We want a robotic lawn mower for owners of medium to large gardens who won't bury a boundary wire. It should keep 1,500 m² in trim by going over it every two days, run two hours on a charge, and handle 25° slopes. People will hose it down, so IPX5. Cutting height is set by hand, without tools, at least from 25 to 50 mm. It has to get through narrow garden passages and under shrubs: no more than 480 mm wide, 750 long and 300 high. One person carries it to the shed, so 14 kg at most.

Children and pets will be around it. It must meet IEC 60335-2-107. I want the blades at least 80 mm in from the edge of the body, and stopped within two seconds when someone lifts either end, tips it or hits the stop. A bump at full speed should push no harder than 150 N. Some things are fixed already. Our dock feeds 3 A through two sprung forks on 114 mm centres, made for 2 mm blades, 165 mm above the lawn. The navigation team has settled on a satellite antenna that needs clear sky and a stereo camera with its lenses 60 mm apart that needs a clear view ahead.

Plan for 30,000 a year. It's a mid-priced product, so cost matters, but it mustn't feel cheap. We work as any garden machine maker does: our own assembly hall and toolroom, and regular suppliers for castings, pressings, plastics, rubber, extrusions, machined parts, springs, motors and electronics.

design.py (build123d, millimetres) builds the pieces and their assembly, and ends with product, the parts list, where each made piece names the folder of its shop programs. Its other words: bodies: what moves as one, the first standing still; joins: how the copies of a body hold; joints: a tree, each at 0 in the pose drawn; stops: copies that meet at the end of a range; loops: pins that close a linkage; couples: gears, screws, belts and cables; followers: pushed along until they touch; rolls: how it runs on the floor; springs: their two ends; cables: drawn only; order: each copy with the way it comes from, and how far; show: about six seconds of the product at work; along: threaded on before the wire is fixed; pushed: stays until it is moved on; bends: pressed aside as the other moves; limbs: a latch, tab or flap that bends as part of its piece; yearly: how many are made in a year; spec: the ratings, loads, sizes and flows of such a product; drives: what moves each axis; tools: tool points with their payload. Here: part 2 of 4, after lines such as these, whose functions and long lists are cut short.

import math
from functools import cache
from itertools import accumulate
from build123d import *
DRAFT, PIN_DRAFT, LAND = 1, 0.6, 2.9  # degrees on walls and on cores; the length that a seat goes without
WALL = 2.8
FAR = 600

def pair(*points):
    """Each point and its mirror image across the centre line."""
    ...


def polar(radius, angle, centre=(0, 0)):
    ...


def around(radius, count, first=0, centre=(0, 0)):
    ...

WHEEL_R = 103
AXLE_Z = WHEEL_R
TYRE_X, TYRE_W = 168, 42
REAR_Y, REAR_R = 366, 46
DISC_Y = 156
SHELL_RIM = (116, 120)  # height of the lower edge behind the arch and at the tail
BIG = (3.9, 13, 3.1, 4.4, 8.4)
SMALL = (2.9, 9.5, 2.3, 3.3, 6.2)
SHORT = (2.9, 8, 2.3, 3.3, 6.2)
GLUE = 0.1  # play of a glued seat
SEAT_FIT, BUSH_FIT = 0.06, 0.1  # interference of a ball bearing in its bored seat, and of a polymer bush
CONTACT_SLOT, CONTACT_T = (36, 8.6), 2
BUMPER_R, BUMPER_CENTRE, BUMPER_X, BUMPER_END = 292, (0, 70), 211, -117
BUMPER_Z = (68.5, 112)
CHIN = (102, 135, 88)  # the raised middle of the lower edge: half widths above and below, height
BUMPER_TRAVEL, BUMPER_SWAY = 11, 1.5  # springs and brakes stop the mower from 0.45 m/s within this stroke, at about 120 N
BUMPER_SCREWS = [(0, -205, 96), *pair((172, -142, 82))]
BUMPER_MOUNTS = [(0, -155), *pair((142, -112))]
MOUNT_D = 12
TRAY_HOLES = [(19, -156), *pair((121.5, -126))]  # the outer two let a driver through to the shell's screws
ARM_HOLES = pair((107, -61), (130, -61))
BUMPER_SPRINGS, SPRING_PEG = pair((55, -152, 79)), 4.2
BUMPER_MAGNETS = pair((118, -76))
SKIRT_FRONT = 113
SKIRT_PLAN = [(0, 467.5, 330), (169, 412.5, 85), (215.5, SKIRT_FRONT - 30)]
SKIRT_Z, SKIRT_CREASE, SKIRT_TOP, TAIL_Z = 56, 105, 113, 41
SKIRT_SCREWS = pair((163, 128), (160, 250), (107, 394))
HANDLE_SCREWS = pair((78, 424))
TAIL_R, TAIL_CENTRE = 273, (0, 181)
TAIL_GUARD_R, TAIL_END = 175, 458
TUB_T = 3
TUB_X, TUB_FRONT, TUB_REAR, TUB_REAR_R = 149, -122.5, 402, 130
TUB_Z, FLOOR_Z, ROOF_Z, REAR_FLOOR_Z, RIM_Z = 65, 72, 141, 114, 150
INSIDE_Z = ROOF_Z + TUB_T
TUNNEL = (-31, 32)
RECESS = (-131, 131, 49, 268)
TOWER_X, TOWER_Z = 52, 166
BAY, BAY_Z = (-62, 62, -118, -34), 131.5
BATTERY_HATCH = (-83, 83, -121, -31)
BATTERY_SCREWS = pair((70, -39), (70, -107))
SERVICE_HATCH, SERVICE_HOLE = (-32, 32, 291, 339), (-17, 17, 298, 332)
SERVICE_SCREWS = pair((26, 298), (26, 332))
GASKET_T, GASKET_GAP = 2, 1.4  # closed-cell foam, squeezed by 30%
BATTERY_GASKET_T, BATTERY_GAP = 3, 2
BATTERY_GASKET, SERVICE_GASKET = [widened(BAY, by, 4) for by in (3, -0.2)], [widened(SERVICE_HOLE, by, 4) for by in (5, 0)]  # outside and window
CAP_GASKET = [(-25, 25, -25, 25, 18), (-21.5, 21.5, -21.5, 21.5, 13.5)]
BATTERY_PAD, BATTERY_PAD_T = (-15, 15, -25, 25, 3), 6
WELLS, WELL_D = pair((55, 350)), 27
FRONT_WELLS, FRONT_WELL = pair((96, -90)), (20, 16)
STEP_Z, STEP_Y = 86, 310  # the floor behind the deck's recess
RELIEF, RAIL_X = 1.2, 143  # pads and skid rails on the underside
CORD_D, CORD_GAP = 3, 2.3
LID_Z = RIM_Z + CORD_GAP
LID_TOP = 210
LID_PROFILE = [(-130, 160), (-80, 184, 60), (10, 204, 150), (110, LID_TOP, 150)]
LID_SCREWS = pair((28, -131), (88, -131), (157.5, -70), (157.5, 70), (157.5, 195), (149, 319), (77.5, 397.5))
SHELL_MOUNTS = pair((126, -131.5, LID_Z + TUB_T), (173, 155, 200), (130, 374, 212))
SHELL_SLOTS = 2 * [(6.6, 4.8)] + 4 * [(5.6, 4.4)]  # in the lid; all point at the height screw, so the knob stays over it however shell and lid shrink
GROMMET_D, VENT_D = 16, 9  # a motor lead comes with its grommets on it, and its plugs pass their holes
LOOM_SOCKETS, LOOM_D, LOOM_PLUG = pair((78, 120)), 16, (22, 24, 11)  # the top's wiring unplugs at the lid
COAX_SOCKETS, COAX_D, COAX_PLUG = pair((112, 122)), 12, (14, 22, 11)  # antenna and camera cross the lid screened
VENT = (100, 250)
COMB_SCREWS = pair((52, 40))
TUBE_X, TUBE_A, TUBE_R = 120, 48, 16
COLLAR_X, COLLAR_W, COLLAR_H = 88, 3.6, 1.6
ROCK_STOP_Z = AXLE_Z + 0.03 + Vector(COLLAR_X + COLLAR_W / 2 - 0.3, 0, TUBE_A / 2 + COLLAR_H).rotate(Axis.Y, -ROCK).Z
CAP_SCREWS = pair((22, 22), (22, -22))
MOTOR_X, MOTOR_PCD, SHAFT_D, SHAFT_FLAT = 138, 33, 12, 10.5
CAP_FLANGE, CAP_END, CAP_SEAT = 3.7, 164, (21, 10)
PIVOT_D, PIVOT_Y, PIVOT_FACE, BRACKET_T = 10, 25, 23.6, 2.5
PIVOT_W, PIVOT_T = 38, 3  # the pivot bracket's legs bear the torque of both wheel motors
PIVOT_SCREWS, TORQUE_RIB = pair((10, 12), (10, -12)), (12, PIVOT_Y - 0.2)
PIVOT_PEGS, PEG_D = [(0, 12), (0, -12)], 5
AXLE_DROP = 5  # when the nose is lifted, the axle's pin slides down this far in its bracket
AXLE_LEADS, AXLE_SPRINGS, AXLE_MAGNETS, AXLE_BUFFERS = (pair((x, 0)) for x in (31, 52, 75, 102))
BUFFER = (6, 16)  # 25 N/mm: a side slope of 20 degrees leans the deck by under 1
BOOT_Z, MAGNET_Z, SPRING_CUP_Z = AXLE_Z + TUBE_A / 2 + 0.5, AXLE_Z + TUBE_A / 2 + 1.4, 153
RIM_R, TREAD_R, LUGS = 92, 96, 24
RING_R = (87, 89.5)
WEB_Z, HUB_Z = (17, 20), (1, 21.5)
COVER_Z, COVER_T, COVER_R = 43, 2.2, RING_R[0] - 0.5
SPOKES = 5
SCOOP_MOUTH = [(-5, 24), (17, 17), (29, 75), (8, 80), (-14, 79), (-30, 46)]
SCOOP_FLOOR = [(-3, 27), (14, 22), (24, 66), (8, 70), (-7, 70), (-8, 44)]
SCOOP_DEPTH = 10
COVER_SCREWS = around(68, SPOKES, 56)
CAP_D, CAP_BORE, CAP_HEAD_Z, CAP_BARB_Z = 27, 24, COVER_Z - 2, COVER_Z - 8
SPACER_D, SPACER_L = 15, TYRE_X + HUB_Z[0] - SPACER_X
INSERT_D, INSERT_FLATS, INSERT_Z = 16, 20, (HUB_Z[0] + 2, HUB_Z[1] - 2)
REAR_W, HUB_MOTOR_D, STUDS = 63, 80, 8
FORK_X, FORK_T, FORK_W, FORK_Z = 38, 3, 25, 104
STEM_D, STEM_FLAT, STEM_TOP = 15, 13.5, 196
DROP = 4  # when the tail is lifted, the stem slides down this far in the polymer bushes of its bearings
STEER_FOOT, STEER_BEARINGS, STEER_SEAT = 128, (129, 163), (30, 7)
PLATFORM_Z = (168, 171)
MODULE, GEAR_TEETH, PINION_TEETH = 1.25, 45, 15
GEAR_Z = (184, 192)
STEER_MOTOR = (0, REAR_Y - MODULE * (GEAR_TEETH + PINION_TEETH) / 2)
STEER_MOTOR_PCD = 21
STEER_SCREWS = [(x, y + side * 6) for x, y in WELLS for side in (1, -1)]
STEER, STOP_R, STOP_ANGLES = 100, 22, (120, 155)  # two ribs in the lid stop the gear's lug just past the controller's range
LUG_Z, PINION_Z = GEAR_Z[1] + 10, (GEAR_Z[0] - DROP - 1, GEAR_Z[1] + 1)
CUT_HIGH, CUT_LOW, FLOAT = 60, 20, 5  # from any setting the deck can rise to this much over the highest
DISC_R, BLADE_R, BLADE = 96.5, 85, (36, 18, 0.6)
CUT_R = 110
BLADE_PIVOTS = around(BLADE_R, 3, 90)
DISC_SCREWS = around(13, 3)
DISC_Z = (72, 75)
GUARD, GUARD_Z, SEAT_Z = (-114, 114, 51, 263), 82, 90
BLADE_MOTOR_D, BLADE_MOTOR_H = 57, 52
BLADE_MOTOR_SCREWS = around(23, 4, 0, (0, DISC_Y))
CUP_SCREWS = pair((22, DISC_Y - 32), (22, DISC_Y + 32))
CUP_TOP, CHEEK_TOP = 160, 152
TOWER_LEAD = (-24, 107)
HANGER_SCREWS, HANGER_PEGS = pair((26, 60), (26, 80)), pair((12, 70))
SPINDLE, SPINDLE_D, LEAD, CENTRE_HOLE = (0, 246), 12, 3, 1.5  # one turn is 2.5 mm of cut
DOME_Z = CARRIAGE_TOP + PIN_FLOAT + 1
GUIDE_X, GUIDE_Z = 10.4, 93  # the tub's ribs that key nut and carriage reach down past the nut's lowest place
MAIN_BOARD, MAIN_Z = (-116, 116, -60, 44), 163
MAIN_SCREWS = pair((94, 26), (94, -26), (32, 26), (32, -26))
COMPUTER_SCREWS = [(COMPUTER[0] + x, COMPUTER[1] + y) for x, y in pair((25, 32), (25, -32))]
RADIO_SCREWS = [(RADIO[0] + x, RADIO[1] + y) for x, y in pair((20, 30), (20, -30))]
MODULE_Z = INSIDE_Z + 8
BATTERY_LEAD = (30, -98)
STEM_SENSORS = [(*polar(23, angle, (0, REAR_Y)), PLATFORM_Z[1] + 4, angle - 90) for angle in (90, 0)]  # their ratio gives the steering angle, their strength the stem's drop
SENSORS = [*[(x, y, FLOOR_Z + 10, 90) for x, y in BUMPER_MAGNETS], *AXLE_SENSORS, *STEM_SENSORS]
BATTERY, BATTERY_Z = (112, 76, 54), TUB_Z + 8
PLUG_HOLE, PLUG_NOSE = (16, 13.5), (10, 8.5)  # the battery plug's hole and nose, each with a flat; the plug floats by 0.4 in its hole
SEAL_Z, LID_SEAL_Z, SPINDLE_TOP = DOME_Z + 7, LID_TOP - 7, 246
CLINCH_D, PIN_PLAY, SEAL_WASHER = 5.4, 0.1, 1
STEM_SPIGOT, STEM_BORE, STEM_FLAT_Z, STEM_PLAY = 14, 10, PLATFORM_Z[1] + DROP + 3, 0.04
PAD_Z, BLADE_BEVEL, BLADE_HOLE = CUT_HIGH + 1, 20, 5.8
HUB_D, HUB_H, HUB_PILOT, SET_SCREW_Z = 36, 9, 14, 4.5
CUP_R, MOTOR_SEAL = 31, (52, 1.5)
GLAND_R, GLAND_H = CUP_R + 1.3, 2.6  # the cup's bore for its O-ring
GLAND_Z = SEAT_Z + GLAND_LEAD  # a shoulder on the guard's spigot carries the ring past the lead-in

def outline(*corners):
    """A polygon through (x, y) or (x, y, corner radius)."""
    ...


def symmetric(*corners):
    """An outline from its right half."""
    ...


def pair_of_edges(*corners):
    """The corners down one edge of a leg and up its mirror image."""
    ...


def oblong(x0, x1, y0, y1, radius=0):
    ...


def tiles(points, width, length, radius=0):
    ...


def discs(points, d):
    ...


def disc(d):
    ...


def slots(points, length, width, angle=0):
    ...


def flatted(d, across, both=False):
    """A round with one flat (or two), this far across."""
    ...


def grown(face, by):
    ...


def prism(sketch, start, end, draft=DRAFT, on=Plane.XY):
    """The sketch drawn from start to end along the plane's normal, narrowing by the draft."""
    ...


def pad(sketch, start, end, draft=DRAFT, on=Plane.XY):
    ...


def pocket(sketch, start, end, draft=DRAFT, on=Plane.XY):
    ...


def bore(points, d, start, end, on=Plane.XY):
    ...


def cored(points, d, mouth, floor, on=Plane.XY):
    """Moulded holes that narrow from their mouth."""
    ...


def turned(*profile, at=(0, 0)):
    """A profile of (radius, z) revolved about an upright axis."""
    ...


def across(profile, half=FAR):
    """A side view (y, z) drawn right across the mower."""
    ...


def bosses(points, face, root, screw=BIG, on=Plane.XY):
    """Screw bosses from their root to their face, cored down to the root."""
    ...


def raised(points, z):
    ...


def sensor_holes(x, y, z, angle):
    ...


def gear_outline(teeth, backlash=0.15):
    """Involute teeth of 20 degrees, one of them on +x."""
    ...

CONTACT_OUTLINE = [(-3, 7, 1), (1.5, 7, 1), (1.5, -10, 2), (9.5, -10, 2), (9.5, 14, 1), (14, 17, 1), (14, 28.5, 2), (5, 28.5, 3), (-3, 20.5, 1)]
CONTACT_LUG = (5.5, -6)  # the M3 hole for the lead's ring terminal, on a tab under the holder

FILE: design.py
CONTACT_KEY = ((5.5, 17), 3)  # a hole that the holder's plastic fills


def make_contact_blade():
    with BuildPart() as blade:
        pad(outline(*CONTACT_OUTLINE), 0, CONTACT_T, 0)
        bore([CONTACT_KEY[0]], CONTACT_KEY[1], 0, CONTACT_T)
        bore([CONTACT_LUG], 3, 0, CONTACT_T)
    return blade.part


def bumper_plan(inset):
    radius, half = BUMPER_R - inset, BUMPER_X - inset
    with BuildSketch() as plan:
        with Locations(BUMPER_CENTRE):
            Circle(radius)
        add(oblong(-half, half, -FAR, BUMPER_END + inset), mode=Mode.INTERSECT)
        fillet(plan.vertices().group_by(Axis.Y)[0], 14 - inset)
    return plan.sketch


def bumper_body(inset):
    """The bar's shape; its top edge is bevelled, most in the middle."""
    bottom, top = BUMPER_Z
    with BuildPart() as body:
        pad(bumper_plan(inset), bottom - 3 * inset, top - inset)
        add(turned((0, 0), (335 - inset, 0), (335 - inset, top - 15 - inset / 2), (311 - inset, top + 1 - inset / 2), (0, top + 1), at=(0, 100)).rotate(Axis((0, 100, 0), (0, 0, 1)), 90), mode=Mode.INTERSECT)
    return body.part


def chin(lift):
    """The notch in the bumper's lower edge."""
    top, bottom, height = CHIN
    run = (bottom - top) / (height - BUMPER_Z[0])
    return prism(symmetric((0, 50), (top + run * (height - 50), 50), (top, height + lift, 8), (0, height + lift)).translate((0, 0, 0)), 130, FAR, 0, Plane.XZ)[0]


def make_bumper():
    top = BUMPER_Z[1]
    with BuildPart() as bumper:
        add(bumper_body(0))
        add(bumper_body(TUB_T), mode=Mode.SUBTRACT)
        pocket(discs([BUMPER_CENTRE], 2 * BUMPER_R - 50), top + 1, top - 6, 0)
        add(chin(0), mode=Mode.SUBTRACT)
        for x, y, z in BUMPER_SCREWS:
            bosses([(x, y)], z, top - TUB_T)
    return bumper.part


def tray_under(lift):
    """All that lies under the bumper tray: flat, with a ramp up to the notch."""
    bottom, height = BUMPER_Z[0] + lift, CHIN[2] + lift
    ramp = turned((BUMPER_R - 37, bottom), (BUMPER_R - 37, 40), (BUMPER_R + 20, 40), (BUMPER_R + 20, height + 14), at=BUMPER_CENTRE).rotate(Axis((*BUMPER_CENTRE, 0), (0, 0, 1)), 90)
    return (ramp & chin(0.6).translate((0, 0, lift))) + prism(tiles([(0, -140)], FAR, 300), 30, bottom, 0)[0]


def tray_towers(grow):
    return [prism(discs([p], 9.5 + 2 * grow), p[2] - WALL + grow, 60, -2)[0] for p in BUMPER_SCREWS]


def make_bumper_tray():
    """The bumper's floor, with the tongue and the two arms that hang on the mounts."""
    bottom = BUMPER_Z[0]
    plan = symmetric((0, -240), (220, -240), (220, -119), (166, -119, 6), (139, -56, 4), (102, -56, 4), (110, -160, 4), (84, -169, 4), (80, -136, 8), (0, -136))
    with BuildPart() as tray:
        pad(plan & (bumper_plan(TUB_T + 0.8) + oblong(-180, 180, -130, 0)), bottom, 100, 0.6)
        add(tray_under(WALL), mode=Mode.INTERSECT)
        add(tray_towers(WALL - 0.3))
        for x, y, z in BUMPER_SPRINGS:  # spring seats, with ribs that run into the ramp
            pad(tiles([(x, y - 1.5)], 18, 3), bottom + 1, z + 7, 0.6)
            pad(tiles([(x - 7, y - 26), (x + 7, y - 26)], 2, 48), bottom + 1, z + 4)
            pocket(tiles([(x, y + 4.5)], 5, 9), bottom + WALL + 1, bottom - 1, 0)
            pad(tiles([(x, y + 3)], 2.4, 8), z - SPRING_PEG, z + SPRING_PEG)
        add([tray_under(0), *tray_towers(0)], mode=Mode.SUBTRACT)
        bore(BUMPER_SCREWS, BIG[3], 60, 100)
        # the middle slot guides; the outer two are wide, so that a blow at a corner turns the bar instead of jamming it
        places = [(x, y - BUMPER_TRAVEL / 2) for x, y in BUMPER_MOUNTS]
        pocket(slots(places[:1], MOUNT_D + BUMPER_TRAVEL, MOUNT_D + 0.01, 90) + tiles(places[1:], MOUNT_D + 2 * BUMPER_SWAY, MOUNT_D + BUMPER_TRAVEL, MOUNT_D / 2), bottom - 1, bottom + 4, 0)
        bore(TRAY_HOLES, 22, bottom - 1, bottom + 4)
        bore(ARM_HOLES, 2.5, bottom - 1, bottom + 4)
        bore(BUMPER_MAGNETS, 8 + GLUE, bottom + WALL, bottom + 0.8)
    return tray.part


def make_bumper_mount():
    """A flanged bush; its origin is on the face that meets the tub."""
    neck = FLOOR_Z - BUMPER_Z[0]
    with BuildPart() as mount:
        add(turned((BIG[3] / 2, 0), (MOUNT_D / 2 - 0.2, 0), (MOUNT_D / 2 - 0.15, -neck), (13, -neck), (12.9, -neck - 3, 1), (10, -neck - 3), (9.9, -neck - 2), (7.1, -neck - 2), (7, -neck - 3), (4.1, -neck - 3), (4, -3), (BIG[3] / 2, -3)))
    return mount.part


def skirt_body(inset):
    """The skirt's shape, with the bevel along its top, the guard at the tail and the hollow for the hand."""
    plan = (grown(symmetric(*SKIRT_PLAN), -inset) & oblong(-FAR, FAR, SKIRT_FRONT - 20, FAR)).face()
    with BuildPart() as body:
        pad(plan, TAIL_Z - 3 * inset, SKIRT_CREASE - inset * 0.4, 0.8)
        top = body.faces().sort_by(Axis.Z)[-1].translate((0, 0, inset * 0.4 - SKIRT_CREASE))
        pad(top, SKIRT_CREASE - inset * 0.4, SKIRT_TOP - inset, 45)
        radius, foot = TAIL_GUARD_R - inset, TAIL_Z - 3 * inset
        guard = turned((0, foot), (radius + inset * 0.3, foot), (radius - 3.5, 80), (radius - 15, 90 - inset), (0, 90 - inset), at=(0, TAIL_END - TAIL_GUARD_R))
        add(guard & prism(oblong(-66 + inset, 66 - inset, 400, FAR), 20, 100, 3)[0])
        pocket(oblong(-FAR, FAR, 0, SKIRT_FRONT + inset), 20, 130, -0.6)
        pocket(oblong(-46 - inset, 46 + inset, 424 - inset, FAR, 8 + inset), 90 - inset, 130, -8)
    return body.part


def under_skirt(lift):
    tab = prism(symmetric((0, TAIL_Z + lift), (58, TAIL_Z + lift, 3), (66, SKIRT_Z + 4), (0, SKIRT_Z + 4)), -425, -FAR, 0, Plane.XZ)
    return prism(tiles([(0, 200)], 2 * FAR, 2 * FAR), 0, SKIRT_Z + lift, 0)[0] - tab


def make_skirt():
    with BuildPart() as skirt:
        add(skirt_body(0))
        add(skirt_body(TUB_T), mode=Mode.SUBTRACT)
        add([solid & skirt_body(TUB_T / 2) for solid in prism(tiles(pair((57, 434)), 3.2, 60), SKIRT_TOP, SKIRT_Z + 2, 0.6)])
        lip = grown(symmetric(*SKIRT_PLAN), -10)
        pad((lip - grown(lip, -2.4)) & (oblong(-FAR, FAR, SKIRT_FRONT + 3, FAR) - oblong(-100, 100, 300, FAR)), SKIRT_TOP - 1, SHELL_RIM[1] + 3)
        pocket(grown(tub_plan(), 2), 30, 130, 0.6)
        add(under_skirt(0), mode=Mode.SUBTRACT)
        bore(SKIRT_SCREWS + HANDLE_SCREWS, BIG[3], SKIRT_TOP - 5, SKIRT_TOP + 1)
        bore(SHELL_MOUNTS[2:], 10, SKIRT_TOP - 5, SKIRT_TOP + 1)  # for a driver, so that the top comes off alone
    return skirt.part


def make_tail_handle():
    """The dark grip over the skirt's hollow."""
    with BuildPart() as handle:
        add(turned((240, SKIRT_TOP), (TAIL_R + 3.4, SKIRT_TOP), (TAIL_R + 2.8, 144), (TAIL_R + 1.6, 147), (TAIL_R + 0.6, 147), (TAIL_R + 0.2, SKIRT_TOP + 3), (240.1, SKIRT_TOP + 3), at=TAIL_CENTRE))
        add(prism(symmetric((0, SKIRT_TOP - 1), (98, SKIRT_TOP - 1), (80, 148, 8), (0, 148)), -300, -FAR, 0, Plane.XZ), mode=Mode.INTERSECT)
        bosses(HANDLE_SCREWS, SKIRT_TOP + 12, SKIRT_TOP + 3)
        bore(HANDLE_SCREWS, BIG[2], SKIRT_TOP, SKIRT_TOP + 4)
    return handle.part


# ---------------------------------------------------------------- front wheels


def insert_body():
    with BuildPart() as body:
        pad(disc(INSERT_D), *HUB_Z, 0)
        pad(outline(*[(*p, 1) for p in around(INSERT_FLATS / math.sqrt(3), 6)]), *INSERT_Z, 0)
    return body.part


def make_wheel_insert():
    """The steel hub that takes the shaft's flat and the nut's clamp.."""
    with BuildPart() as insert:
        add(insert_body())
        pocket(flatted(SHAFT_D + 0.1, SHAFT_FLAT + 0.1), 0, HUB_Z[1] + 1, 0)
    return insert.part


SPACER = [(0, 0), (SPACER_D / 2 - 0.3, 0), (SPACER_D / 2, 0.5), (SPACER_D / 2, SPACER_L), (0, SPACER_L)]


def make_wheel_spacer():
    """The nut clamps hub, spacer and the bearing's inner ring against the shaft's collar."""
    with BuildPart() as spacer:
        add(turned(*SPACER))
        bore([(0, 0)], SHAFT_D + 0.1, -1, SPACER_L + 1)
    return spacer.part


def make_rim():
    """Moulded round its insert."""
    inner, hub = RIM_R - 3, INSERT_FLATS / 2 + 3.6
    with BuildPart() as rim:
        add(turned((0, HUB_Z[0]), (hub - 0.3, HUB_Z[0]), (hub, WEB_Z[0]), (inner, WEB_Z[0]), (inner + 0.3, 1), (RIM_R - 0.2, 1), (RIM_R, TYRE_W / 2), (RIM_R - 0.2, 38), (inner + 0.3, 38), (inner, WEB_Z[1]), (hub, WEB_Z[1]), (hub - 0.1, HUB_Z[1]), (0, HUB_Z[1])))
        pad(disc(46) - disc(40.6), WEB_Z[0] + 0.5, 3)
        with BuildSketch(mode=Mode.PRIVATE) as ribs:
            with PolarLocations(49.5, 2 * SPOKES, start_angle=2):
                Rectangle(81.5, 2.4)
        pad(ribs.sketch, WEB_Z[0] + 0.5, 5)
        with BuildSketch(mode=Mode.PRIVATE) as rests:  # they carry the ring
            with PolarLocations(RING_R[0], 2 * SPOKES, start_angle=2):
                Rectangle(6.6, 2.4)
        pad(rests.sketch, WEB_Z[1] - 0.5, 38)
        with BuildSketch(mode=Mode.PRIVATE) as keys:  # notches that key the tread
            with PolarLocations(RIM_R - 1.5, LUGS // 2, start_angle=9):
                Rectangle(6, 6)
        pocket(keys.sketch, 0, 4, 3)
        add(insert_body(), mode=Mode.SUBTRACT)
        bore(COVER_SCREWS, SMALL[3], 0, WEB_Z[1] + 1)
    return rim.part


def make_tyre():
    """Two staggered rows of lugs."""
    middle = TYRE_W / 2
    with BuildPart() as tyre:
        for first, end in ((-90, TYRE_W), (-90 + 180 / LUGS, 0)):
            with BuildSketch(mode=Mode.PRIVATE) as lugs:
                with PolarLocations(0, LUGS, start_angle=first):
                    add(outline((TREAD_R - 1, -3), (WHEEL_R + 1, -1.2), (WHEEL_R + 1, 1.2), (TREAD_R - 1, 3)))
            pad(lugs.sketch, middle, end, 0)
        add(turned((0, 0), (TREAD_R, 0), (WHEEL_R - 1, 1.5), (WHEEL_R, 10), (WHEEL_R, TYRE_W - 10), (WHEEL_R - 1.5, TYRE_W - 3), (TREAD_R, TYRE_W), (0, TYRE_W)), mode=Mode.INTERSECT)
        add(turned((RIM_R - 0.2, 1), (RIM_R - 0.2, 0), (TREAD_R - 0.6, 0), (TREAD_R, middle), (TREAD_R - 0.6, TYRE_W), (RING_R[1] + 0.2, TYRE_W), (RING_R[1] + 0.2, 38), (RIM_R - 0.2, 38), (RIM_R, middle)))
        with BuildSketch(mode=Mode.PRIVATE) as keys:
            with PolarLocations(RIM_R - 0.8, LUGS // 2, start_angle=9):
                Rectangle(3.4, 5.5)
        pad(keys.sketch, 0, 4, 0)
    return tyre.part


def make_wheel_ring():
    """Its inner flange is clamped between cover and rim."""
    with BuildPart() as ring:
        add(turned((RING_R[0] - 3, 38), (RING_R[1], 38), (RING_R[1] - 0.1, COVER_Z - 0.3, 0.8), (RING_R[0] + 0.1, COVER_Z - 0.3, 0.8), (RING_R[0], 39.6), (RING_R[0] - 3, 39.6)))
    return ring.part


def scoops(grow):
    """The five swirled hollows between the spokes."""
    mouth, floor = (Face(outline(*points).outer_wire().offset_2d(grow, Kind.INTERSECTION)) if grow else outline(*points) for points in (SCOOP_MOUTH, SCOOP_FLOOR))
    scoop = Solid.make_loft([mouth.outer_wire().translate((0, 0, COVER_Z + 0.1 - grow * 0.7)), floor.outer_wire().translate((0, 0, COVER_Z - SCOOP_DEPTH - grow))], ruled=True)
    return [scoop.rotate(Axis.Z, 360 * k / SPOKES) for k in range(SPOKES)]

def make_wheel_cover():
    edge, back = COVER_R, COVER_Z - COVER_T
    with BuildPart() as cover:
        add(turned((0, back), (edge - 2.2, back), (edge - 2.1, 39.6), (edge, 39.6), (edge - 0.05, COVER_Z - 0.6), (edge - 0.7, COVER_Z), (0, COVER_Z)))
        add(scoops(COVER_T))
        add(scoops(0), mode=Mode.SUBTRACT)
        with BuildSketch(mode=Mode.PRIVATE) as vanes:
            with PolarLocations(0, SPOKES):
                add(outline((4.4, 22), (7, 22), (12, 72), (9.4, 72)))
                add(outline((13.6, 19), (15.4, 19), (25.6, 71), (23.8, 71)))
        pad(vanes.sketch, COVER_Z - SCOOP_DEPTH - 1, COVER_Z - 4, 2)
        add(turned((0, CAP_BARB_Z), (CAP_BORE / 2 + 2.2, CAP_BARB_Z), (CAP_BORE / 2 + 2.3, back - 2), (CAP_D / 2 + 2, back - 2), (CAP_D / 2 + 2.1, back), (0, back)))
        add(turned((21.5, COVER_Z + 0.1), (23.5, COVER_Z - 0.9), (24.3, COVER_Z + 0.1)), mode=Mode.SUBTRACT)
        pocket(disc(CAP_BORE), CAP_BARB_Z, COVER_Z, -DRAFT)
        pocket(disc(CAP_D + 0.5), CAP_HEAD_Z, COVER_Z + 1, -DRAFT)
        bosses(COVER_SCREWS, WEB_Z[1], back, SMALL)
    return cover.part


def make_wheel_cap():
    """Four legs snap behind the cover's sleeve; a blade in the gap round its head prises it off."""
    radius, leg, crest = CAP_D / 2, CAP_BORE / 2 - 0.1, CAP_BARB_Z - 0.6
    with BuildPart() as cap:
        add(turned((leg - 1.5, CAP_HEAD_Z), (leg - 1.3, crest - 2), (leg - 0.4, crest - 2), (leg + 0.6, crest), (leg, CAP_BARB_Z), (leg, CAP_HEAD_Z)))
        add(prism(tiles([(0, 0)], 40, 5) + tiles([(0, 0)], 5, 40), CAP_HEAD_Z, crest - 3), mode=Mode.INTERSECT)
        add(turned((0, CAP_HEAD_Z), (radius, CAP_HEAD_Z), (radius - 0.06, COVER_Z - 1), (radius - 1, COVER_Z), (0, COVER_Z)))
    return cap.part


def make_rear_tyre():
    """Oval studs in the middle, pairs of small ones between them; z is its axis."""
    half, bore_r, tread = REAR_W / 2, HUB_MOTOR_D / 2, REAR_R - 3
    with BuildPart() as tyre:
        for k in range(STUDS):
            for angle, shape in ((0, slots([(0, 0)], 32, 14)), (180 / STUDS, tiles(pair((22, 0)), 11, 12, 4))):
                way = Vector(polar(1, 360 * k / STUDS + angle))
                pad(shape, bore_r + 1, REAR_R + 1, 18, Plane((0, 0, 0), x_dir=(0, 0, 1), z_dir=way))
        add(turned((0, -half), (REAR_R - 1.5, -half), (REAR_R, -14), (REAR_R, 14), (REAR_R - 1.5, half), (0, half)).rotate(Axis.Z, 11), mode=Mode.INTERSECT)
        add(turned((bore_r, -half), (tread - 0.8, -half, 1), (tread, 0), (tread - 0.8, half, 1), (bore_r, half)).rotate(Axis.Z, 11))
    return tyre.part


# ---------------------------------------------------------------- tub and lid


def tub_plan():
    return outline((-TUB_X, TUB_FRONT, 8), (TUB_X, TUB_FRONT, 8), (TUB_X, TUB_REAR, TUB_REAR_R), (-TUB_X, TUB_REAR, TUB_REAR_R))


def tub_hollows(grow):
    """What is pushed up into the tub from below: steps in its floor, the axle's tunnel, the deck's recess and the battery's bay."""
    box = lambda x0, x1, y0, y1, top, r=0: prism(oblong(x0 - grow, x1 + grow, y0 - grow, y1 + grow, r and r + grow), TUB_Z - 5, top + grow, 0.6)[0]
    back = RECESS[3] + TUB_T
    return [
        box(BATTERY_HATCH[1], 200, -200, 0, FLOOR_Z),
        box(-200, BATTERY_HATCH[0], -200, 0, FLOOR_Z),
        box(-200, 200, 0, RECESS[2] + 10, FLOOR_Z),
        box(-200, 200, *TUNNEL, ROOF_Z),
        box(*RECESS, ROOF_Z, 6),
        box(*BAY, BAY_Z, 4),
        box(-200, 200, back, FAR, STEP_Z),
        *(box(x - 7, x + 7, STEP_Y - 8, STEP_Y + 10, STEP_Z + 14) for x in (63, -63)),
        box(-46, 46, back, FAR, REAR_FLOOR_Z),
        box(-200, 200, STEP_Y, FAR, REAR_FLOOR_Z),
    ]


def tub_body(inset, top=RIM_Z):
    with BuildPart() as body:
        pad(grown(tub_plan(), (top - RIM_Z) * math.tan(math.radians(DRAFT)) - inset), top, TUB_Z + inset)
        add(tub_hollows(inset), mode=Mode.SUBTRACT)
    return body.part


def tub_towers(grow):
    """What rises from the roof and the floors: the tower over the cutting motor with its dome for the height screw, the wells at both ends and the cups of the axle's springs and buffers."""
    start = lambda z: z + (1 if grow else -1)
    return [
        *prism(oblong(-TOWER_X - grow, TOWER_X + grow, RECESS[2] + 1.5 - grow, RECESS[3] - 1.5 + grow, 4 + grow), start(ROOF_Z), TOWER_Z + grow),
        *prism(discs([SPINDLE], 27.5 + 2 * grow), start(TOWER_Z), DOME_Z + grow),
        *prism(discs(WELLS, WELL_D + 2 * grow), start(REAR_FLOOR_Z), PLATFORM_Z[0] - TUB_T + grow, 0.6),
        *prism(discs(FRONT_WELLS, FRONT_WELL[0] + 2 * grow), start(FLOOR_Z), FLOOR_Z + FRONT_WELL[1] + grow),
        *prism(discs(AXLE_SPRINGS, 13 + 2 * grow) + discs(AXLE_BUFFERS, BUFFER[1] + 4 + 2 * grow), start(ROOF_Z), SPRING_CUP_Z + grow),
    ]


def mount_cup(grow):
    """The middle bumper mount hangs from the rim in a cup."""
    return prism(discs(BUMPER_MOUNTS[:1], 16 + 2 * grow), FLOOR_Z + TUB_T - grow, RIM_Z + (0 if grow else 1), -0.6)


def reach_to(point, width, into=0):
    """A strip from this point to the tub's wall."""
    near = tub_plan().outer_wire().closest_points(Vector(*point[:2]))[0]
    way = Vector(*point[:2]) - near
    return slots([tuple(near + way / 2 - way.normalized() * into / 2)], way.length + width + into, width, math.degrees(math.atan2(way.Y, way.X)))


def flange_plan(ears):
    """The rim's outline with an ear to each of these screws."""
    with BuildSketch() as flange:
        add(grown(tub_plan(), 4.5))
        for ear in ears:
            add(reach_to(ear, ear[2]))
    return flange.sketch


def pegs(points, z):
    """Pointed pegs that find the holes of a bracket as it is pushed up against this face."""
    radius = PEG_D / 2 - 0.1
    return [turned((0, z + 0.5), (radius, z + 0.5), (radius - 0.04, z - BRACKET_T), (0.8, z - BRACKET_T - 3), (0, z - BRACKET_T - 3), at=p) for p in points]


def make_tub():
    """The sealed chassis. Its inside is."""
    plan, under = tub_plan(), RIM_Z - TUB_T
    with BuildPart() as tub:
        add(tub_body(0))
        pad(flange_plan([*raised(LID_SCREWS, 10), *raised(SKIRT_SCREWS, 11), (*BUMPER_MOUNTS[0], 25)]), RIM_Z, under)
        pad(oblong(6 - TYRE_X, TYRE_X - 6, -112, SKIRT_SCREWS[0][1], 5), RIM_Z, under)  # wider beside the wheels, against what they throw up
        add(tub_body(TUB_T, RIM_Z + 1), mode=Mode.SUBTRACT)
        add(tub_towers(TUB_T))
        add(tub_towers(0), mode=Mode.SUBTRACT)
        # the channel for the cord, and the bosses that the lid and the skirt are screwed to
        pad(grown(plan, 3.9) - grown(plan, 2.5), RIM_Z, LID_Z)
        pad(grown(plan, -1.3) - grown(plan, -2.7), RIM_Z, LID_Z)
        pad(discs(LID_SCREWS, BIG[4]), RIM_Z, LID_Z)
        bosses(LID_SCREWS, RIM_Z - 10, under)
        bore(LID_SCREWS, BIG[2], under - 1, LID_Z)
        bore(SHELL_MOUNTS[:2], 10, under - 1, RIM_Z + 1)  # the rim lets the heads of the shell's front screws pass, wherever they lie in their slots
        for post in SKIRT_SCREWS:  # gussets: the mower is carried by its tail
            pad(reach_to(post, 2.8, 0.8), under + 0.5, REAR_FLOOR_Z + 1, PIN_DRAFT)
        bosses(SKIRT_SCREWS, SKIRT_TOP, under)
        cored(SKIRT_SCREWS, BIG[2], SKIRT_TOP, under)
        # bumper mounts and the guides of its springs
        pad(tiles([(0, TUB_FRONT - 11.5)], 2.4, 26.5), FLOOR_Z + 4, under + 1, -0.6)
        add(mount_cup(TUB_T))
        add(mount_cup(0), mode=Mode.SUBTRACT)
        pad(tiles([(x + side * 7.6, TUB_FRONT - 1.5) for x, _, _ in BUMPER_SPRINGS for side in (1, -1)], 1.8, 6.6), FLOOR_Z + 2, under + 1, -0.6)
        # skid rails and pads on the underside
        pad(tiles(pair((RAIL_X, 156.5)), 8, 177, 3) + tiles(pair((RAIL_X - 1, 62.5), (RAIL_X - 1, 252)), 10, 4, 1), TUB_Z + 0.5, TUB_Z - RELIEF, 15)
        pad(tiles(pair((89, COMB_SCREWS[0][1])), 58, 12, 2) + discs(pair((92, -37)), 9), FLOOR_Z + 0.5, FLOOR_Z - RELIEF, 15)
        pocket(discs(pair((67, COMB_SCREWS[0][1]), (113, COMB_SCREWS[0][1]), (92, -37)), 5), FLOOR_Z - RELIEF, FLOOR_Z + 0.5, 3)
        pad(tiles(pair((63, 287)), 30, 28, 1), STEP_Z + 0.5, STEP_Z - RELIEF, 15)
        # ribs over the axle's bracket; pads that take a knock on a wheel from its collars, and ribs that end its rock on them
        pad(tiles(pair((17, 0)), 2.4, 66) + tiles([(0, 20), (0, -20)], 34, 2.4), INSIDE_Z - 0.5, INSIDE_Z + 8)
        pad(tiles(pair((COLLAR_X, 30.5), (COLLAR_X, -30)), 3.6, 6.4), ROOF_Z + 0.5, AXLE_Z - 18, PIN_DRAFT)
        pad(tiles(pair((COLLAR_X - 0.6, 0)), 3, 60), ROOF_Z + 0.5, ROCK_STOP_Z, PIN_DRAFT)
        add(pegs(PIVOT_PEGS, ROOF_Z) + pegs(HANGER_PEGS, TOWER_Z))
        # ribs that hold the battery, blind bosses for the hatches, the comb and the bumper's mounts
        pad(tiles(pair((59.5, -56), (59.5, -96)), 6.4, 2.8) + tiles(pair((30, BAY[2] + 1), (30, BAY[3] - 1)), 2.8, 5.4), BAY_Z + 1, BATTERY_Z + 3, 0.6)
        for points, face, screw in ((BATTERY_SCREWS, TUB_Z, BIG), (COMB_SCREWS + BUMPER_MOUNTS, FLOOR_Z, BIG), (SERVICE_SCREWS, REAR_FLOOR_Z, SMALL)):
            pad(discs(points, screw[4]), face + TUB_T - 0.5, face + screw[1] + 1)
            bore(points, screw[2], face - 1, face + screw[1] - 1.5)
        pocket(oblong(*SERVICE_HOLE, 4), REAR_FLOOR_Z - 1, REAR_FLOOR_Z + 4)
        # steering: seat of the lip seal, pilot of the housing, bosses in the wells
        add(turned((10.5, REAR_FLOOR_Z + 1), (15.6, REAR_FLOOR_Z + 1), (15.4, STEER_FOOT - 0.5), (13.4, STEER_FOOT - 0.5), (13, REAR_FLOOR_Z + 8.4), (13, REAR_FLOOR_Z + TUB_T), (10.5, REAR_FLOOR_Z + TUB_T), at=(0, REAR_Y)))
        add(turned((17.5, REAR_FLOOR_Z + 1), (20.3, REAR_FLOOR_Z + 1), (20, STEER_FOOT + 5), (18.4, STEER_FOOT + 5), (17.8, STEER_FOOT + 4), at=(0, REAR_Y)))
        bore([(0, REAR_Y)], 21, REAR_FLOOR_Z - 1, REAR_FLOOR_Z + 4)
        pad(discs(STEER_SCREWS, BIG[4]), PLATFORM_Z[0] - 2, PLATFORM_Z[0] - 13.5)
        bore(STEER_SCREWS, BIG[2], PLATFORM_Z[0] + 1, PLATFORM_Z[0] - 11.5)
        # height screw: its bearing with a funnel and the O-ring's seat, the pointed ribs that keep nut and carriage from turning; the deck's upper stop
        add(turned((1, DOME_Z + 1), (10.3, DOME_Z + 1), (10.2, SEAL_Z), (1, SEAL_Z), at=SPINDLE))
        bore([SPINDLE], SPINDLE_D + 0.2, DOME_Z - 1, SEAL_Z + 1)
        bore([SPINDLE], SPINDLE_D + 3.3, SEAL_Z - 2.6, SEAL_Z + 1)
        add(turned((0, DOME_Z - 0.1), (8.6, DOME_Z - 0.1), (6, DOME_Z + 1.8), (0, DOME_Z + 1.8), at=SPINDLE), mode=Mode.SUBTRACT)
        guides = lambda back: Sketch([oblong(x - 1.2, x + 1.2, SPINDLE[1] + 14.6, RECESS[3] + back) for x in (-GUIDE_X, 0, GUIDE_X)])
        pad(guides(0.2), GUIDE_Z, TOWER_Z + 1, -0.6)
        pad(guides(1.5), GUIDE_Z, GUIDE_Z - 3, 15)
        pad(discs([(0, DISC_Y)], 50) - discs([(0, DISC_Y)], 45), TOWER_Z + 0.5, CUP_TOP + FLOAT)
        # boards
        bosses(MAIN_SCREWS, MAIN_Z, INSIDE_Z, SMALL)
        bosses(COMPUTER_SCREWS + RADIO_SCREWS, MODULE_Z, INSIDE_Z, SMALL)
        for sensor, floor in zip(SENSORS, 2 * [FLOOR_Z + TUB_T] + 2 * [INSIDE_Z]):
            bosses(sensor_holes(*sensor), sensor[2], floor, SHORT)
        bore(PIVOT_SCREWS, 4.5, ROOF_Z - 1, INSIDE_Z + 1)
        bore(HANGER_SCREWS, 4.5, TOWER_Z - 1, TOWER_Z + 4)
        for point, z in ((AXLE_LEADS, ROOF_Z), ([TOWER_LEAD], TOWER_Z)):
            bore(point, GROMMET_D, z - 1, z + TUB_T + 1)
        pocket(flatted(*PLUG_HOLE).translate(BATTERY_LEAD), BAY_Z - 1, BAY_Z + TUB_T + 1, 0)
    return tub.part


def lid_body(inset):
    with BuildPart() as body:
        pad(grown(tub_plan(), -0.8 - inset), LID_Z + 0.5 - inset, LID_TOP + 5, 2)
        side = outline((-FAR, 100), (-FAR, LID_PROFILE[0][1] - inset), *[(y, z - inset * (1.1 if y < 0 else 1), *r) for y, z, *r in LID_PROFILE], (FAR, LID_TOP - inset), (FAR, 100))
        add(across(side), mode=Mode.INTERSECT)
    return body.part


def lid_towers(grow):
    """Hollow posts that the shell is screwed to from below."""
    return [prism(discs([p], 9.4 + 2 * grow), p[2] - TUB_T + grow, LID_Z + (1 if grow else -1), -0.6)[0] for p in SHELL_MOUNTS[2:]]


def make_lid():
    under = LID_TOP - TUB_T
    with BuildPart() as lid:
        pad(flange_plan([*raised(LID_SCREWS, 10), *raised(SHELL_MOUNTS[:2], 16), *raised(SHELL_MOUNTS[2:], 20)]), LID_Z, LID_Z + TUB_T)
        add([lid_body(0), *lid_towers(2.6)])
        add([lid_body(TUB_T), *lid_towers(0)], mode=Mode.SUBTRACT)
        pad(Sketch([oblong(-144.5, 144.5, y - 1, y + 1) for y in (150, 200, 270)]), under + 0.5, under - 6)
        fin = outline((-75, 175), (70, 200), (70, LID_TOP - 0.5), (-20, LID_TOP - 0.5), (-75, 197))  # it screens the wheel arch
        add([(across(fin) & blade) - lid_body(TUB_T / 2) for blade in prism(tiles(pair((120, 0)), 3, 160), 170, 225)])
        add(turned((1, LID_SEAL_Z), (10.2, LID_SEAL_Z), (10.3, under + 1), (1, under + 1), at=SPINDLE))
        bore([SPINDLE], SPINDLE_D + 0.2, LID_SEAL_Z - 1, LID_TOP + 1)
        bore([SPINDLE], SPINDLE_D + 3.3, LID_SEAL_Z - 1, LID_SEAL_Z + 2.6)
        bore(LID_SCREWS, BIG[3], LID_Z - 1, LID_Z + 4)
        for (x, y, z), slot in zip(SHELL_MOUNTS, SHELL_SLOTS):  # funnels that find the shell's posts, slotted for post and screw alike
            angle = math.degrees(math.atan2(y - SPINDLE[1], x - SPINDLE[0]))
            add(turned((0, z - 1), (7, z - 1), (6.9, z + 3), (6, z + 3), (4, z + 0.6), (0, z + 0.6), at=(x, y)))
            pocket(slots([(x, y)], *(size + BIG[4] - BIG[0] for size in slot), angle), z, z + 3, -2)
            pocket(slots([(x, y)], *slot, angle), z - 4, z + 1, 0)
        for side in (1, -1):  # the steering's stops
            wedge = outline((0, REAR_Y), *(polar(40, 90 + side * angle, (0, REAR_Y)) for angle in STOP_ANGLES))
            pad((discs([(0, REAR_Y)], 2 * STOP_R + 3) - discs([(0, REAR_Y)], 2 * STOP_R - 3)) & wedge, under + 0.5, GEAR_Z[1] + 1.5)
        bore(LOOM_SOCKETS, LOOM_D, under - 1, LID_TOP + 1)
        bore(COAX_SOCKETS, COAX_D, under - 1, LID_TOP + 1)
        bore([VENT], VENT_D, under - 1, LID_TOP + 1)
    return lid.part


def make_cord():
    """The lid's seal, at its free size."""
    path = grown(tub_plan(), 0.6).outer_wire()
    with BuildPart() as cord:
        with BuildSketch(Plane(path @ 0, z_dir=path % 0)):
            Circle(CORD_D / 2)
        sweep(path=path)
    return cord.part


def make_battery_hatch():
    x0, x1, y0, y1 = BATTERY_HATCH
    top = TUB_Z - BATTERY_GAP
    with BuildPart() as hatch:
        with BuildSketch(mode=Mode.PRIVATE) as plan:
            add(oblong(*BATTERY_HATCH, 3))
            add(tiles(pair((x1, -71)), 14, 24, 2), mode=Mode.SUBTRACT)
        pad(plan.sketch, top, top - WALL)
        pocket(oblong(x0 + 9, x1 - 9, y0 + 7, y1 - 3, 6) - oblong(x0 + 10.5, x1 - 10.5, y0 + 8.5, y1 - 4.5, 4.5), top - WALL - 1, top - WALL + 0.6)
        # a spigot for the gasket, spacers that set its squeeze, ribs along the span, and two bearers near the screws for the battery
        middle = (BAY[2] + BAY[3]) / 2
        pad(grown(oblong(*BAY, 4), -0.3) - grown(oblong(*BAY, 4), -2.3), top, BATTERY_Z - 1)
        pad(discs(BATTERY_SCREWS, 8), top, TUB_Z)
        pad(tiles([(0, middle + y) for y in (-20, 0, 20)], 121, 2), top, BATTERY_Z - 1)
        pad(tiles(pair((50, middle)), 2, 81), top, BATTERY_Z)
        pocket(discs(BATTERY_SCREWS, 11), top - WALL - 1, top - WALL + 0.7)
        bore(BATTERY_SCREWS, BIG[3], top - 4, TUB_Z + 1)
    return hatch.part


def gasket(outside, window, thickness=GASKET_T):
    with BuildPart() as sheet:
        pad(oblong(*outside) - oblong(*window), 0, thickness, 0)
    return sheet.part


def make_battery_gasket():
    return gasket(*BATTERY_GASKET, BATTERY_GASKET_T)


def make_battery_pad():
    with BuildPart() as foam:
        pad(oblong(*BATTERY_PAD), 0, BATTERY_PAD_T, 0)
    return foam.part


def make_service_hatch():
    top = REAR_FLOOR_Z - GASKET_GAP
    with BuildPart() as hatch:
        pad(oblong(*SERVICE_HATCH, 4), top, top - 2.2)
        pad(discs(SERVICE_SCREWS, 6.5), top, REAR_FLOOR_Z)
        pad(grown(oblong(*SERVICE_HOLE, 4), -0.2) - grown(oblong(*SERVICE_HOLE, 4), -1.8), top, REAR_FLOOR_Z + 1.5)
        bore(SERVICE_SCREWS, SMALL[3], top - 3, REAR_FLOOR_Z + 1)
    return hatch.part


def make_service_gasket():
    return gasket(*SERVICE_GASKET)


def make_comb():
    """It combs the grass upright ahead of the disc."""
    y = COMB_SCREWS[0][1]
    with BuildPart() as comb:
        pad(tiles([(0, y)], 116, 16, 4), FLOOR_Z, FLOOR_Z - 3)
        with BuildSketch(mode=Mode.PRIVATE) as teeth:
            with Locations((0, y - 2.5)):
                with GridLocations(8, 1, 12, 1):
                    Rectangle(3, 10)
        pad(teeth.sketch, FLOOR_Z - 2.5, FLOOR_Z - 24, 1.5)
        pad(tiles([(0, y - 2.5)], 88, 2), FLOOR_Z - 2.5, FLOOR_Z - 9)
        bore(COMB_SCREWS, BIG[3], FLOOR_Z - 4, FLOOR_Z + 1)
    return comb.part


# ---------------------------------------------------------------- front axle; its origin is the middle of the axle


def tube_section(half, radius):
    """A rounded square in (y, z) whose sides lean in from the parting."""
    lean = half * math.tan(math.radians(DRAFT))
    return symmetric((0, -half), (half - lean, -half, radius), (half, 0), (half - lean, half, radius), (0, half))


def tube_room(side):
    """The room for one gearmotor, as far as the wall in the middle."""
    half = TUBE_A / 2 - 2.6
    return prism(tiles([(0, 0)], 2 * half, 2 * half, TUBE_R - 2.6), side * (TUBE_X + 1), side * 1.5, 0.6, Plane.YZ)[0]


def cheek_pins(side):
    """The holes for a cap's screws, and beside them those that core the cheeks."""
    return [solid for points, depth in ((CAP_SCREWS, 7.6), (pair((22.8, 16.8), (22.8, -16.8)), 5.5)) for solid in prism(discs(points, SMALL[2]), side * (TUBE_X + 1), side * (TUBE_X - depth), PIN_DRAFT, Plane.YZ)]


def pivot_face(side):
    """The spot face for a bush's flange."""
    return prism(disc(PIVOT_D + 9), side * PIVOT_FACE, side * 60, 0, Plane.XZ)[0]


def make_axle_housing():
    half = TUBE_A / 2
    with BuildPart() as housing:
        pad(tube_section(half, TUBE_R), -TUBE_X, TUBE_X, 0, Plane.YZ)
        for way in (1, -1):
            for x, y, width, reach, radius in ((TUBE_X - 1.6, 0, 3.2, 26, 4), (COLLAR_X, 0, COLLAR_W, half + COLLAR_H, TUBE_R + COLLAR_H)):
                ring = prism(tube_section(reach, radius), -FAR, FAR, 0, Plane.YZ)[0]
                add([ring & solid for solid in prism(tiles(pair((x, y)), width, 70), 0, way * 30, 0.6)])
        pad(tube_section(26, 4), TUBE_X - 1, TUBE_X, 0, Plane.YZ)
        pad(tube_section(26, 4), 1 - TUBE_X, -TUBE_X, 0, Plane.YZ)
        # bosses for the caps' screws, spigots for springs and buffers, seats for magnets and boots
        cheeks = tube_section(26, 4) - tiles([(0, 0)], 2 * CAP_SCREWS[0][0] - SMALL[4], 60)
        for way in (1, -1):
            add([across(cheeks_face) & solid for cheeks_face in cheeks.faces() for solid in prism(tiles(pair((TUBE_X - 4.5, 0)), 6, 70), 0, way * 30, 0.6)])
        pad(discs(AXLE_SPRINGS, 7), half - 1, half + 6, 3)
        pad(discs(AXLE_BUFFERS, BUFFER[0] + 0.4), half - 1, half + 7, PIN_DRAFT)
        pad(discs(AXLE_MAGNETS, 13.5), half - 1, MAGNET_Z - AXLE_Z + 5, 2)
        pad(discs(AXLE_LEADS, 22), half - 2, BOOT_Z - AXLE_Z, 3)
        for way in (1, -1):  # these ribs slide between the bracket's legs and pass the motors' torque to them
            ribs = across(tiles([(0, 0)], 2 * TORQUE_RIB[1], 2 * half + 0.8, 1.5))
            add([ribs & solid for solid in prism(tiles(pair((TORQUE_RIB[0], 0)), 3, 70), 0, way * 30, 0.6)])
        add([tube_room(1), tube_room(-1)], mode=Mode.SUBTRACT)
        pad(disc(PIVOT_D + 8), 2 - half, half - 2, 0, Plane.XZ)
        add([pivot_face(1), pivot_face(-1)], mode=Mode.SUBTRACT)
        bore([(0, 0)], PIVOT_D + 2, -half, half, Plane.XZ)
        bore(AXLE_SPRINGS, 3.4, half + 7, half + 1)
        cored(AXLE_BUFFERS, 2.8, half + 7, half + 1)
        bore(AXLE_MAGNETS, 10 + GLUE, half + 7, MAGNET_Z - AXLE_Z)
        bore(AXLE_LEADS, GROMMET_D, half + 1, half - 8)
        for side in (1, -1):
            add(cheek_pins(side), mode=Mode.SUBTRACT)
    return housing.part


def make_axle_cap():
    """Carries a gearmotor, the wheel's bearing and the lip seal; z runs outwards from the housing's end."""
    face, end = MOTOR_X - TUBE_X, CAP_END - TUBE_X
    with BuildPart() as cap:
        pad(tiles([(0, 0)], 52, 52, 4), GASKET_GAP, CAP_FLANGE)
        pad(discs(CAP_SCREWS, 6.2), GASKET_GAP + 1, 0)
        add(turned((0, 2), (23.4, 2), (23.1, face + 3, 2), (13.2, face + 3), (12.9, end, 0.8), (0, end)))
        gusset = symmetric((0, face + 2), (22, face + 2), (21.6, face + 12), (12, end - 2), (0, end - 2))
        add([(across(gusset) & prism(tiles([(0, 0)], 2.6, 60), face, end)[0]).rotate(Axis.Z, angle) for angle in (0, 90)])
        add(turned((0, 0), (20.6, 0), (20.3, face), (9.3, face), (9.1, end - CAP_SEAT[1]), (0, end - CAP_SEAT[1])), mode=Mode.SUBTRACT)
        bore([(0, 0)], CAP_SEAT[0] - SEAT_FIT, end, end - CAP_SEAT[1])
        add(turned((0, end - 0.6), (10.4, end - 0.6), (11, end), (0, end)), mode=Mode.SUBTRACT)
        bore(CAP_SCREWS, SMALL[3], -1, CAP_FLANGE + 1)
        bore(around(MOTOR_PCD / 2, 4, 45), 3.3, face - 1, face + 4)
    return cap.part


def make_cap_gasket():
    return gasket(*CAP_GASKET)


def bent_channel(half, depth, thickness, radius):
    """A strip bent to a U that hangs from z = 0, seen from its end; half is its inner half width."""
    outer = outline((-half - thickness, -depth), (half + thickness, -depth), (half + thickness, 0, radius + thickness), (-half - thickness, 0, radius + thickness))
    return outer - outline((-half, -depth - 1), (half, -depth - 1), (half, -thickness, radius), (-half, -thickness, radius))


PIVOT_DROP = ROOF_Z - AXLE_Z
PIVOT_LEG = pair_of_edges((PIVOT_W / 2, 0), (PIVOT_W / 2, -65, 5))
PIVOT_SLOT = (-PIVOT_DROP, -PIVOT_DROP - AXLE_DROP, PIVOT_D + PIN_PLAY)


def make_pivot_bracket():
    """Its origin is on the face under the tub's roof.."""
    with BuildPart() as bracket:
        pad(bent_channel(PIVOT_Y, 70, PIVOT_T, PIVOT_T), -30, 30, 0, Plane.YZ)
        add(prism(outline(*PIVOT_LEG), -40, 40, 0, Plane.XZ), mode=Mode.INTERSECT)
        top, bottom, width = PIVOT_SLOT
        pocket(slots([(0, (top + bottom) / 2)], width + AXLE_DROP, width, 90), -40, 40, 0, Plane.XZ)
        bore(PIVOT_SCREWS, CLINCH_D, 1, -4)
        bore(PIVOT_PEGS, PEG_D, 1, -4)
    return bracket.part


def pin_profile(d, grip, groove, clip):
    """A headed pin from the underside of its head, with the groove for an E-clip."""
    head, end = d / 2 + 2, grip + clip + 1.6
    return [(0, -1.8), (head - 0.4, -1.8), (head, -1.4), (head, 0), (d / 2, 0), (d / 2, grip), (groove / 2, grip), (groove / 2, grip + clip + 0.05), (d / 2, grip + clip + 0.05), (d / 2, end - 0.5), (d / 2 - 0.5, end), (0, end)]


PIVOT_PIN = (PIVOT_D, 2 * (PIVOT_Y + PIVOT_T) + 0.5, 8, 1)


def make_pivot_pin():
    with BuildPart() as pin:
        add(turned(*pin_profile(*PIVOT_PIN)))
    return pin.part


# ---------------------------------------------------------------- steering; the origin is on the lawn under the stem


FORK_LEG = pair_of_edges((FORK_W / 2, FORK_Z + FORK_T), (FORK_W / 2, REAR_R - 13, 4), (4.1, REAR_R - 13, 1.5), (4.1, REAR_R + 5.05, 2.5))  # with the slot for the hub motor's axle


def make_fork():
    with BuildPart() as fork:
        top = FORK_Z + FORK_T
        pad(bent_channel(FORK_X, top - REAR_R + 13, FORK_T, FORK_T).translate((0, top)), -FORK_W, FORK_W, 0, Plane.XZ)
        add(across(outline(*FORK_LEG)), mode=Mode.INTERSECT)
        bore([(0, 0)], STEM_SPIGOT + 0.1, FORK_Z - 1, top + 1)
    return fork.part


def stem_profile():
    """From the spigot in the fork to the top: seal land, the shank that slides in the bushes, the groove for the clip."""
    top, groove, shank = FORK_Z + FORK_T, GEAR_Z[1] + 0.1, (STEM_D - STEM_PLAY) / 2
    return [
        (STEM_SPIGOT / 2, FORK_Z), (STEM_SPIGOT / 2, top), (9, top), (9, STEER_FOOT - 1.5), (8.6, STEER_FOOT), (shank, STEER_FOOT),
        (shank, groove), (6, groove), (6, groove + 1.35), (shank, groove + 1.35), (shank, STEM_TOP - 0.7), (shank - 0.7, STEM_TOP),
    ]


def make_stem():
    """Hollow, for the hub motor's lead and its round plug.."""
    with BuildPart() as stem:
        add(turned((STEM_BORE / 2, FORK_Z), *stem_profile(), (STEM_BORE / 2, STEM_TOP)))
        pocket(oblong(-10, 10, STEM_FLAT - STEM_D / 2, 10), STEM_FLAT_Z, STEM_TOP + 1, 0)
    return stem.part


def make_steering_housing():
    """A platform on the tub's two wells, with the bearing tower hanging from it.."""
    low, (under, top), axis = STEER_FOOT, PLATFORM_Z, (0, REAR_Y)
    x, y = WELLS[0]
    plan = symmetric((0, STEER_MOTOR[1] - 18), (16, STEER_MOTOR[1] - 18, 8), (x + 10, y - 14, 8), (x + 10, y + 14, 8), (20, REAR_Y + 30, 8), (0, REAR_Y + 30))
    with BuildPart() as housing:
        pad(plan, top, under)
        pad(discs([axis], STEER_SEAT[0] + 6), under + 1, low, 0.6)
        pad(tiles(pair((27, y + 8)), 24, 2.2), under + 0.5, under - 14)
        seat = (STEER_SEAT[0] - SEAT_FIT) / 2
        add(turned((0, low), (seat + 0.5, low), (seat, low + 0.6), (13.2, low + 0.6), (13.7, top - 0.6), (seat, top - 0.6), (seat + 0.5, top), (0, top), at=axis), mode=Mode.SUBTRACT)
        bore([axis], 2 * seat, low, STEER_BEARINGS[0] + STEER_SEAT[1])
        bore([axis], 2 * seat, top, STEER_BEARINGS[1])
        holes = [hole for sensor in STEM_SENSORS for hole in sensor_holes(*sensor)]
        pad(discs(holes, SHORT[4]), top - 0.5, STEM_SENSORS[0][2])
        bore(holes, SHORT[2], under - 1, STEM_SENSORS[0][2])
        bore(STEER_SCREWS, BIG[3], under - 1, top + 1)
        bore([STEER_MOTOR], 12.2, under - 1, top + 1)
        bore(around(STEER_MOTOR_PCD / 2, 3, -90, STEER_MOTOR), 3.3, under - 1, top + 1)
    return housing.part


def make_steering_gear():
    low, high = GEAR_Z
    with BuildPart() as gear:
        pad(gear_outline(GEAR_TEETH).rotate(Axis.Z, 90), low, high, 0)
        pocket(disc(MODULE * GEAR_TEETH - 8), low - 1, high - 3)
        pad(disc(20.9), high - 2, PLATFORM_Z[1] + DROP, PIN_DRAFT)
        pad(tiles([(0, STOP_R)], 12, 3.2), high - 0.5, LUG_Z)  # the lug that meets the stops
        pocket(flatted(STEM_D + 0.04, STEM_FLAT + 0.08), high, high - LAND, 0)
        pocket(flatted(STEM_D + 0.04, STEM_FLAT + 0.08), high - LAND, STEM_FLAT_Z, -PIN_DRAFT)
        pocket(disc(STEM_D + 0.7), PLATFORM_Z[1] + DROP, STEM_FLAT_Z + 0.1)
    return gear.part

def make_pinion():
    with BuildPart() as pinion:
        pad(gear_outline(PINION_TEETH).rotate(Axis.Z, 90), 0, PINION_Z[1] - PINION_Z[0], 0)
        pocket(flatted(6.04, 5.54), 0, PINION_Z[1] - PINION_Z[0], 0)
    return pinion.part


# ---------------------------------------------------------------- cutting deck


def disc_under(radius):
    """Height of the disc's underside."""
    points = [(0, DISC_Z[0]), (28, DISC_Z[0]), (70, CUT_HIGH + 5.5), (DISC_R, CUT_HIGH + 3)]
    return next(a[1] + (b[1] - a[1]) * (radius - a[0]) / (b[0] - a[0]) for a, b in zip(points, points[1:]) if radius <= b[0])


def make_disc():
    """Its origin is on the lawn under the spindle."""
    radii, thick = (0, 28, 70, DISC_R), DISC_Z[1] - DISC_Z[0]
    with BuildPart() as plate:
        add(turned(*[(r, disc_under(r)) for r in radii], *[(r - 0.1 * (r == DISC_R), disc_under(r) + thick) for r in radii[::-1]]))
        pad(discs(BLADE_PIVOTS, 11), disc_under(BLADE_R) + 2, PAD_Z, 3)
        pad(discs(BLADE_PIVOTS, 10.5), disc_under(BLADE_R) + 1, PAD_Z + 8, 3)
        shields = (discs(BLADE_PIVOTS, 62) - discs(BLADE_PIVOTS, 58)) & (disc(2 * DISC_R - 4) - disc(142))  # they shield the blades' heels
        pad(shields, disc_under(BLADE_R) + 2, PAD_Z + 0.6, 3)
        bore(BLADE_PIVOTS, 5, PAD_Z - 1, PAD_Z + 9)
        bore(DISC_SCREWS, 4.4, DISC_Z[0] - 1, DISC_Z[1] + 1)
        pad(disc(HUB_PILOT + 3.4), DISC_Z[0] + 0.5, DISC_Z[0] - 1.8, 5)
        bore([(0, 0)], HUB_PILOT + 0.2, DISC_Z[0] + 0.1, DISC_Z[1] + 1)
    return plate.part


def blade_outline():
    length, width, _ = BLADE
    reach = math.sqrt(CUT_R**2 - (width / 2) ** 2) - BLADE_R + 0.3
    return [(reach - length, -width / 2, 0.5), (reach, -width / 2, 0.5), (reach, width / 2, 0.5), (reach - length, width / 2, 0.5)]


def make_blade():
    """Both long edges are ground; it swings about its origin."""
    _, width, thick = BLADE
    run = thick / math.tan(math.radians(BLADE_BEVEL))
    with BuildPart() as blade:
        pad(outline(*blade_outline()), 0, thick, 0)
        add(across(symmetric((0, 0), (width / 2, 0), (width / 2 - run, thick), (0, thick))), mode=Mode.INTERSECT)
        bore([(0, 0)], BLADE_HOLE, -1, 1)
    return blade.part


BLADE_SCREW = [(0, 2.2), (3.6, 2.2), (4.2, 1.5), (4.2, 0), (2.75, 0), (2.75, CUT_HIGH - PAD_Z), (1.5, CUT_HIGH - PAD_Z), (1.5, -2.2), (2, -2.2), (2, -7.6), (1.55, -8), (0, -8)]
BLADE_SOCKET = (2.5, 1.6)


def make_blade_screw():
    """A shoulder screw: it tightens on the disc and leaves the blade free."""
    with BuildPart() as screw:
        add(turned(*BLADE_SCREW))
        with BuildSketch(Plane.XY.offset(BLADE_SCREW[0][1])):
            RegularPolygon(BLADE_SOCKET[0] / 2, 6, major_radius=False)
        extrude(amount=-BLADE_SOCKET[1], mode=Mode.SUBTRACT)
    return screw.part


HUB_PROFILE = [(4, -2.5), (HUB_PILOT / 2 - 0.4, -2.5), (HUB_PILOT / 2, -2.1), (HUB_PILOT / 2, 0), (HUB_D / 2, 0), (HUB_D / 2, HUB_H - 0.5), (HUB_D / 2 - 0.5, HUB_H), (4, HUB_H)]


def make_hub():
    """Its origin is on the face that the disc lies against."""
    with BuildPart() as hub:
        add(turned(*HUB_PROFILE))
        bore(DISC_SCREWS, 4, 0, HUB_H)
        bore([(0, SET_SCREW_Z)], 5, 0, -HUB_D, Plane.YZ)
    return hub.part


def guard_body(inset):
    """A plate with a lip down each side and a raised seat for the motor."""
    x0, x1, y0, y1 = GUARD
    top = GUARD_Z + 2.5
    with BuildPart() as body:
        pad(oblong(x0 + inset, x1 - inset, y0 - inset, y1 + inset, 0 if inset else 3), CUT_HIGH + 4 - inset, top - inset)
        pad(discs([(0, DISC_Y)], 94 - 2 * inset), top - 1 - inset, SEAT_Z - inset * 1.2, 12)
    return body.part


def make_guard():
    x0, x1, y0, y1 = GUARD
    with BuildPart() as guard:
        add(guard_body(0))
        add(guard_body(2.5), mode=Mode.SUBTRACT)
        # ribs, the cup's spigot with its shoulder, and the labyrinth over the hub
        pad(Sketch([*tiles(pair((56, 157), (84, 157)), 2, 204).faces(), *tiles(pair((78, 110), (78, DISC_Y), (78, 202)), 66, 2).faces()]), GUARD_Z + 2, GUARD_Z + 7)
        pad(discs([(0, DISC_Y)], 2 * CUP_R - 0.4) - discs([(0, DISC_Y)], BLADE_MOTOR_D + 0.4), SEAT_Z - 0.5, GLAND_Z + 4)
        pad(discs([(0, DISC_Y)], 2 * GLAND_R - 0.4) - discs([(0, DISC_Y)], 2 * CUP_R - 2), SEAT_Z - 0.5, GLAND_Z)
        pad(discs([(0, DISC_Y)], 24) - discs([(0, DISC_Y)], 20), SEAT_Z - 2, DISC_Z[1] + HUB_H + 1)
        bore([(0, DISC_Y)], 12, SEAT_Z - 4, SEAT_Z + 1)
        ring_d, cord = MOTOR_SEAL  # the groove for the O-ring under the motor's face
        pocket(discs([(0, DISC_Y)], ring_d + 2.5 * cord) - discs([(0, DISC_Y)], ring_d - 0.2 * cord), SEAT_Z, SEAT_Z - 0.75 * cord, 0)
        bore(BLADE_MOTOR_SCREWS + CUP_SCREWS, BIG[3], SEAT_Z - 4, SEAT_Z + 0.01)
    return guard.part
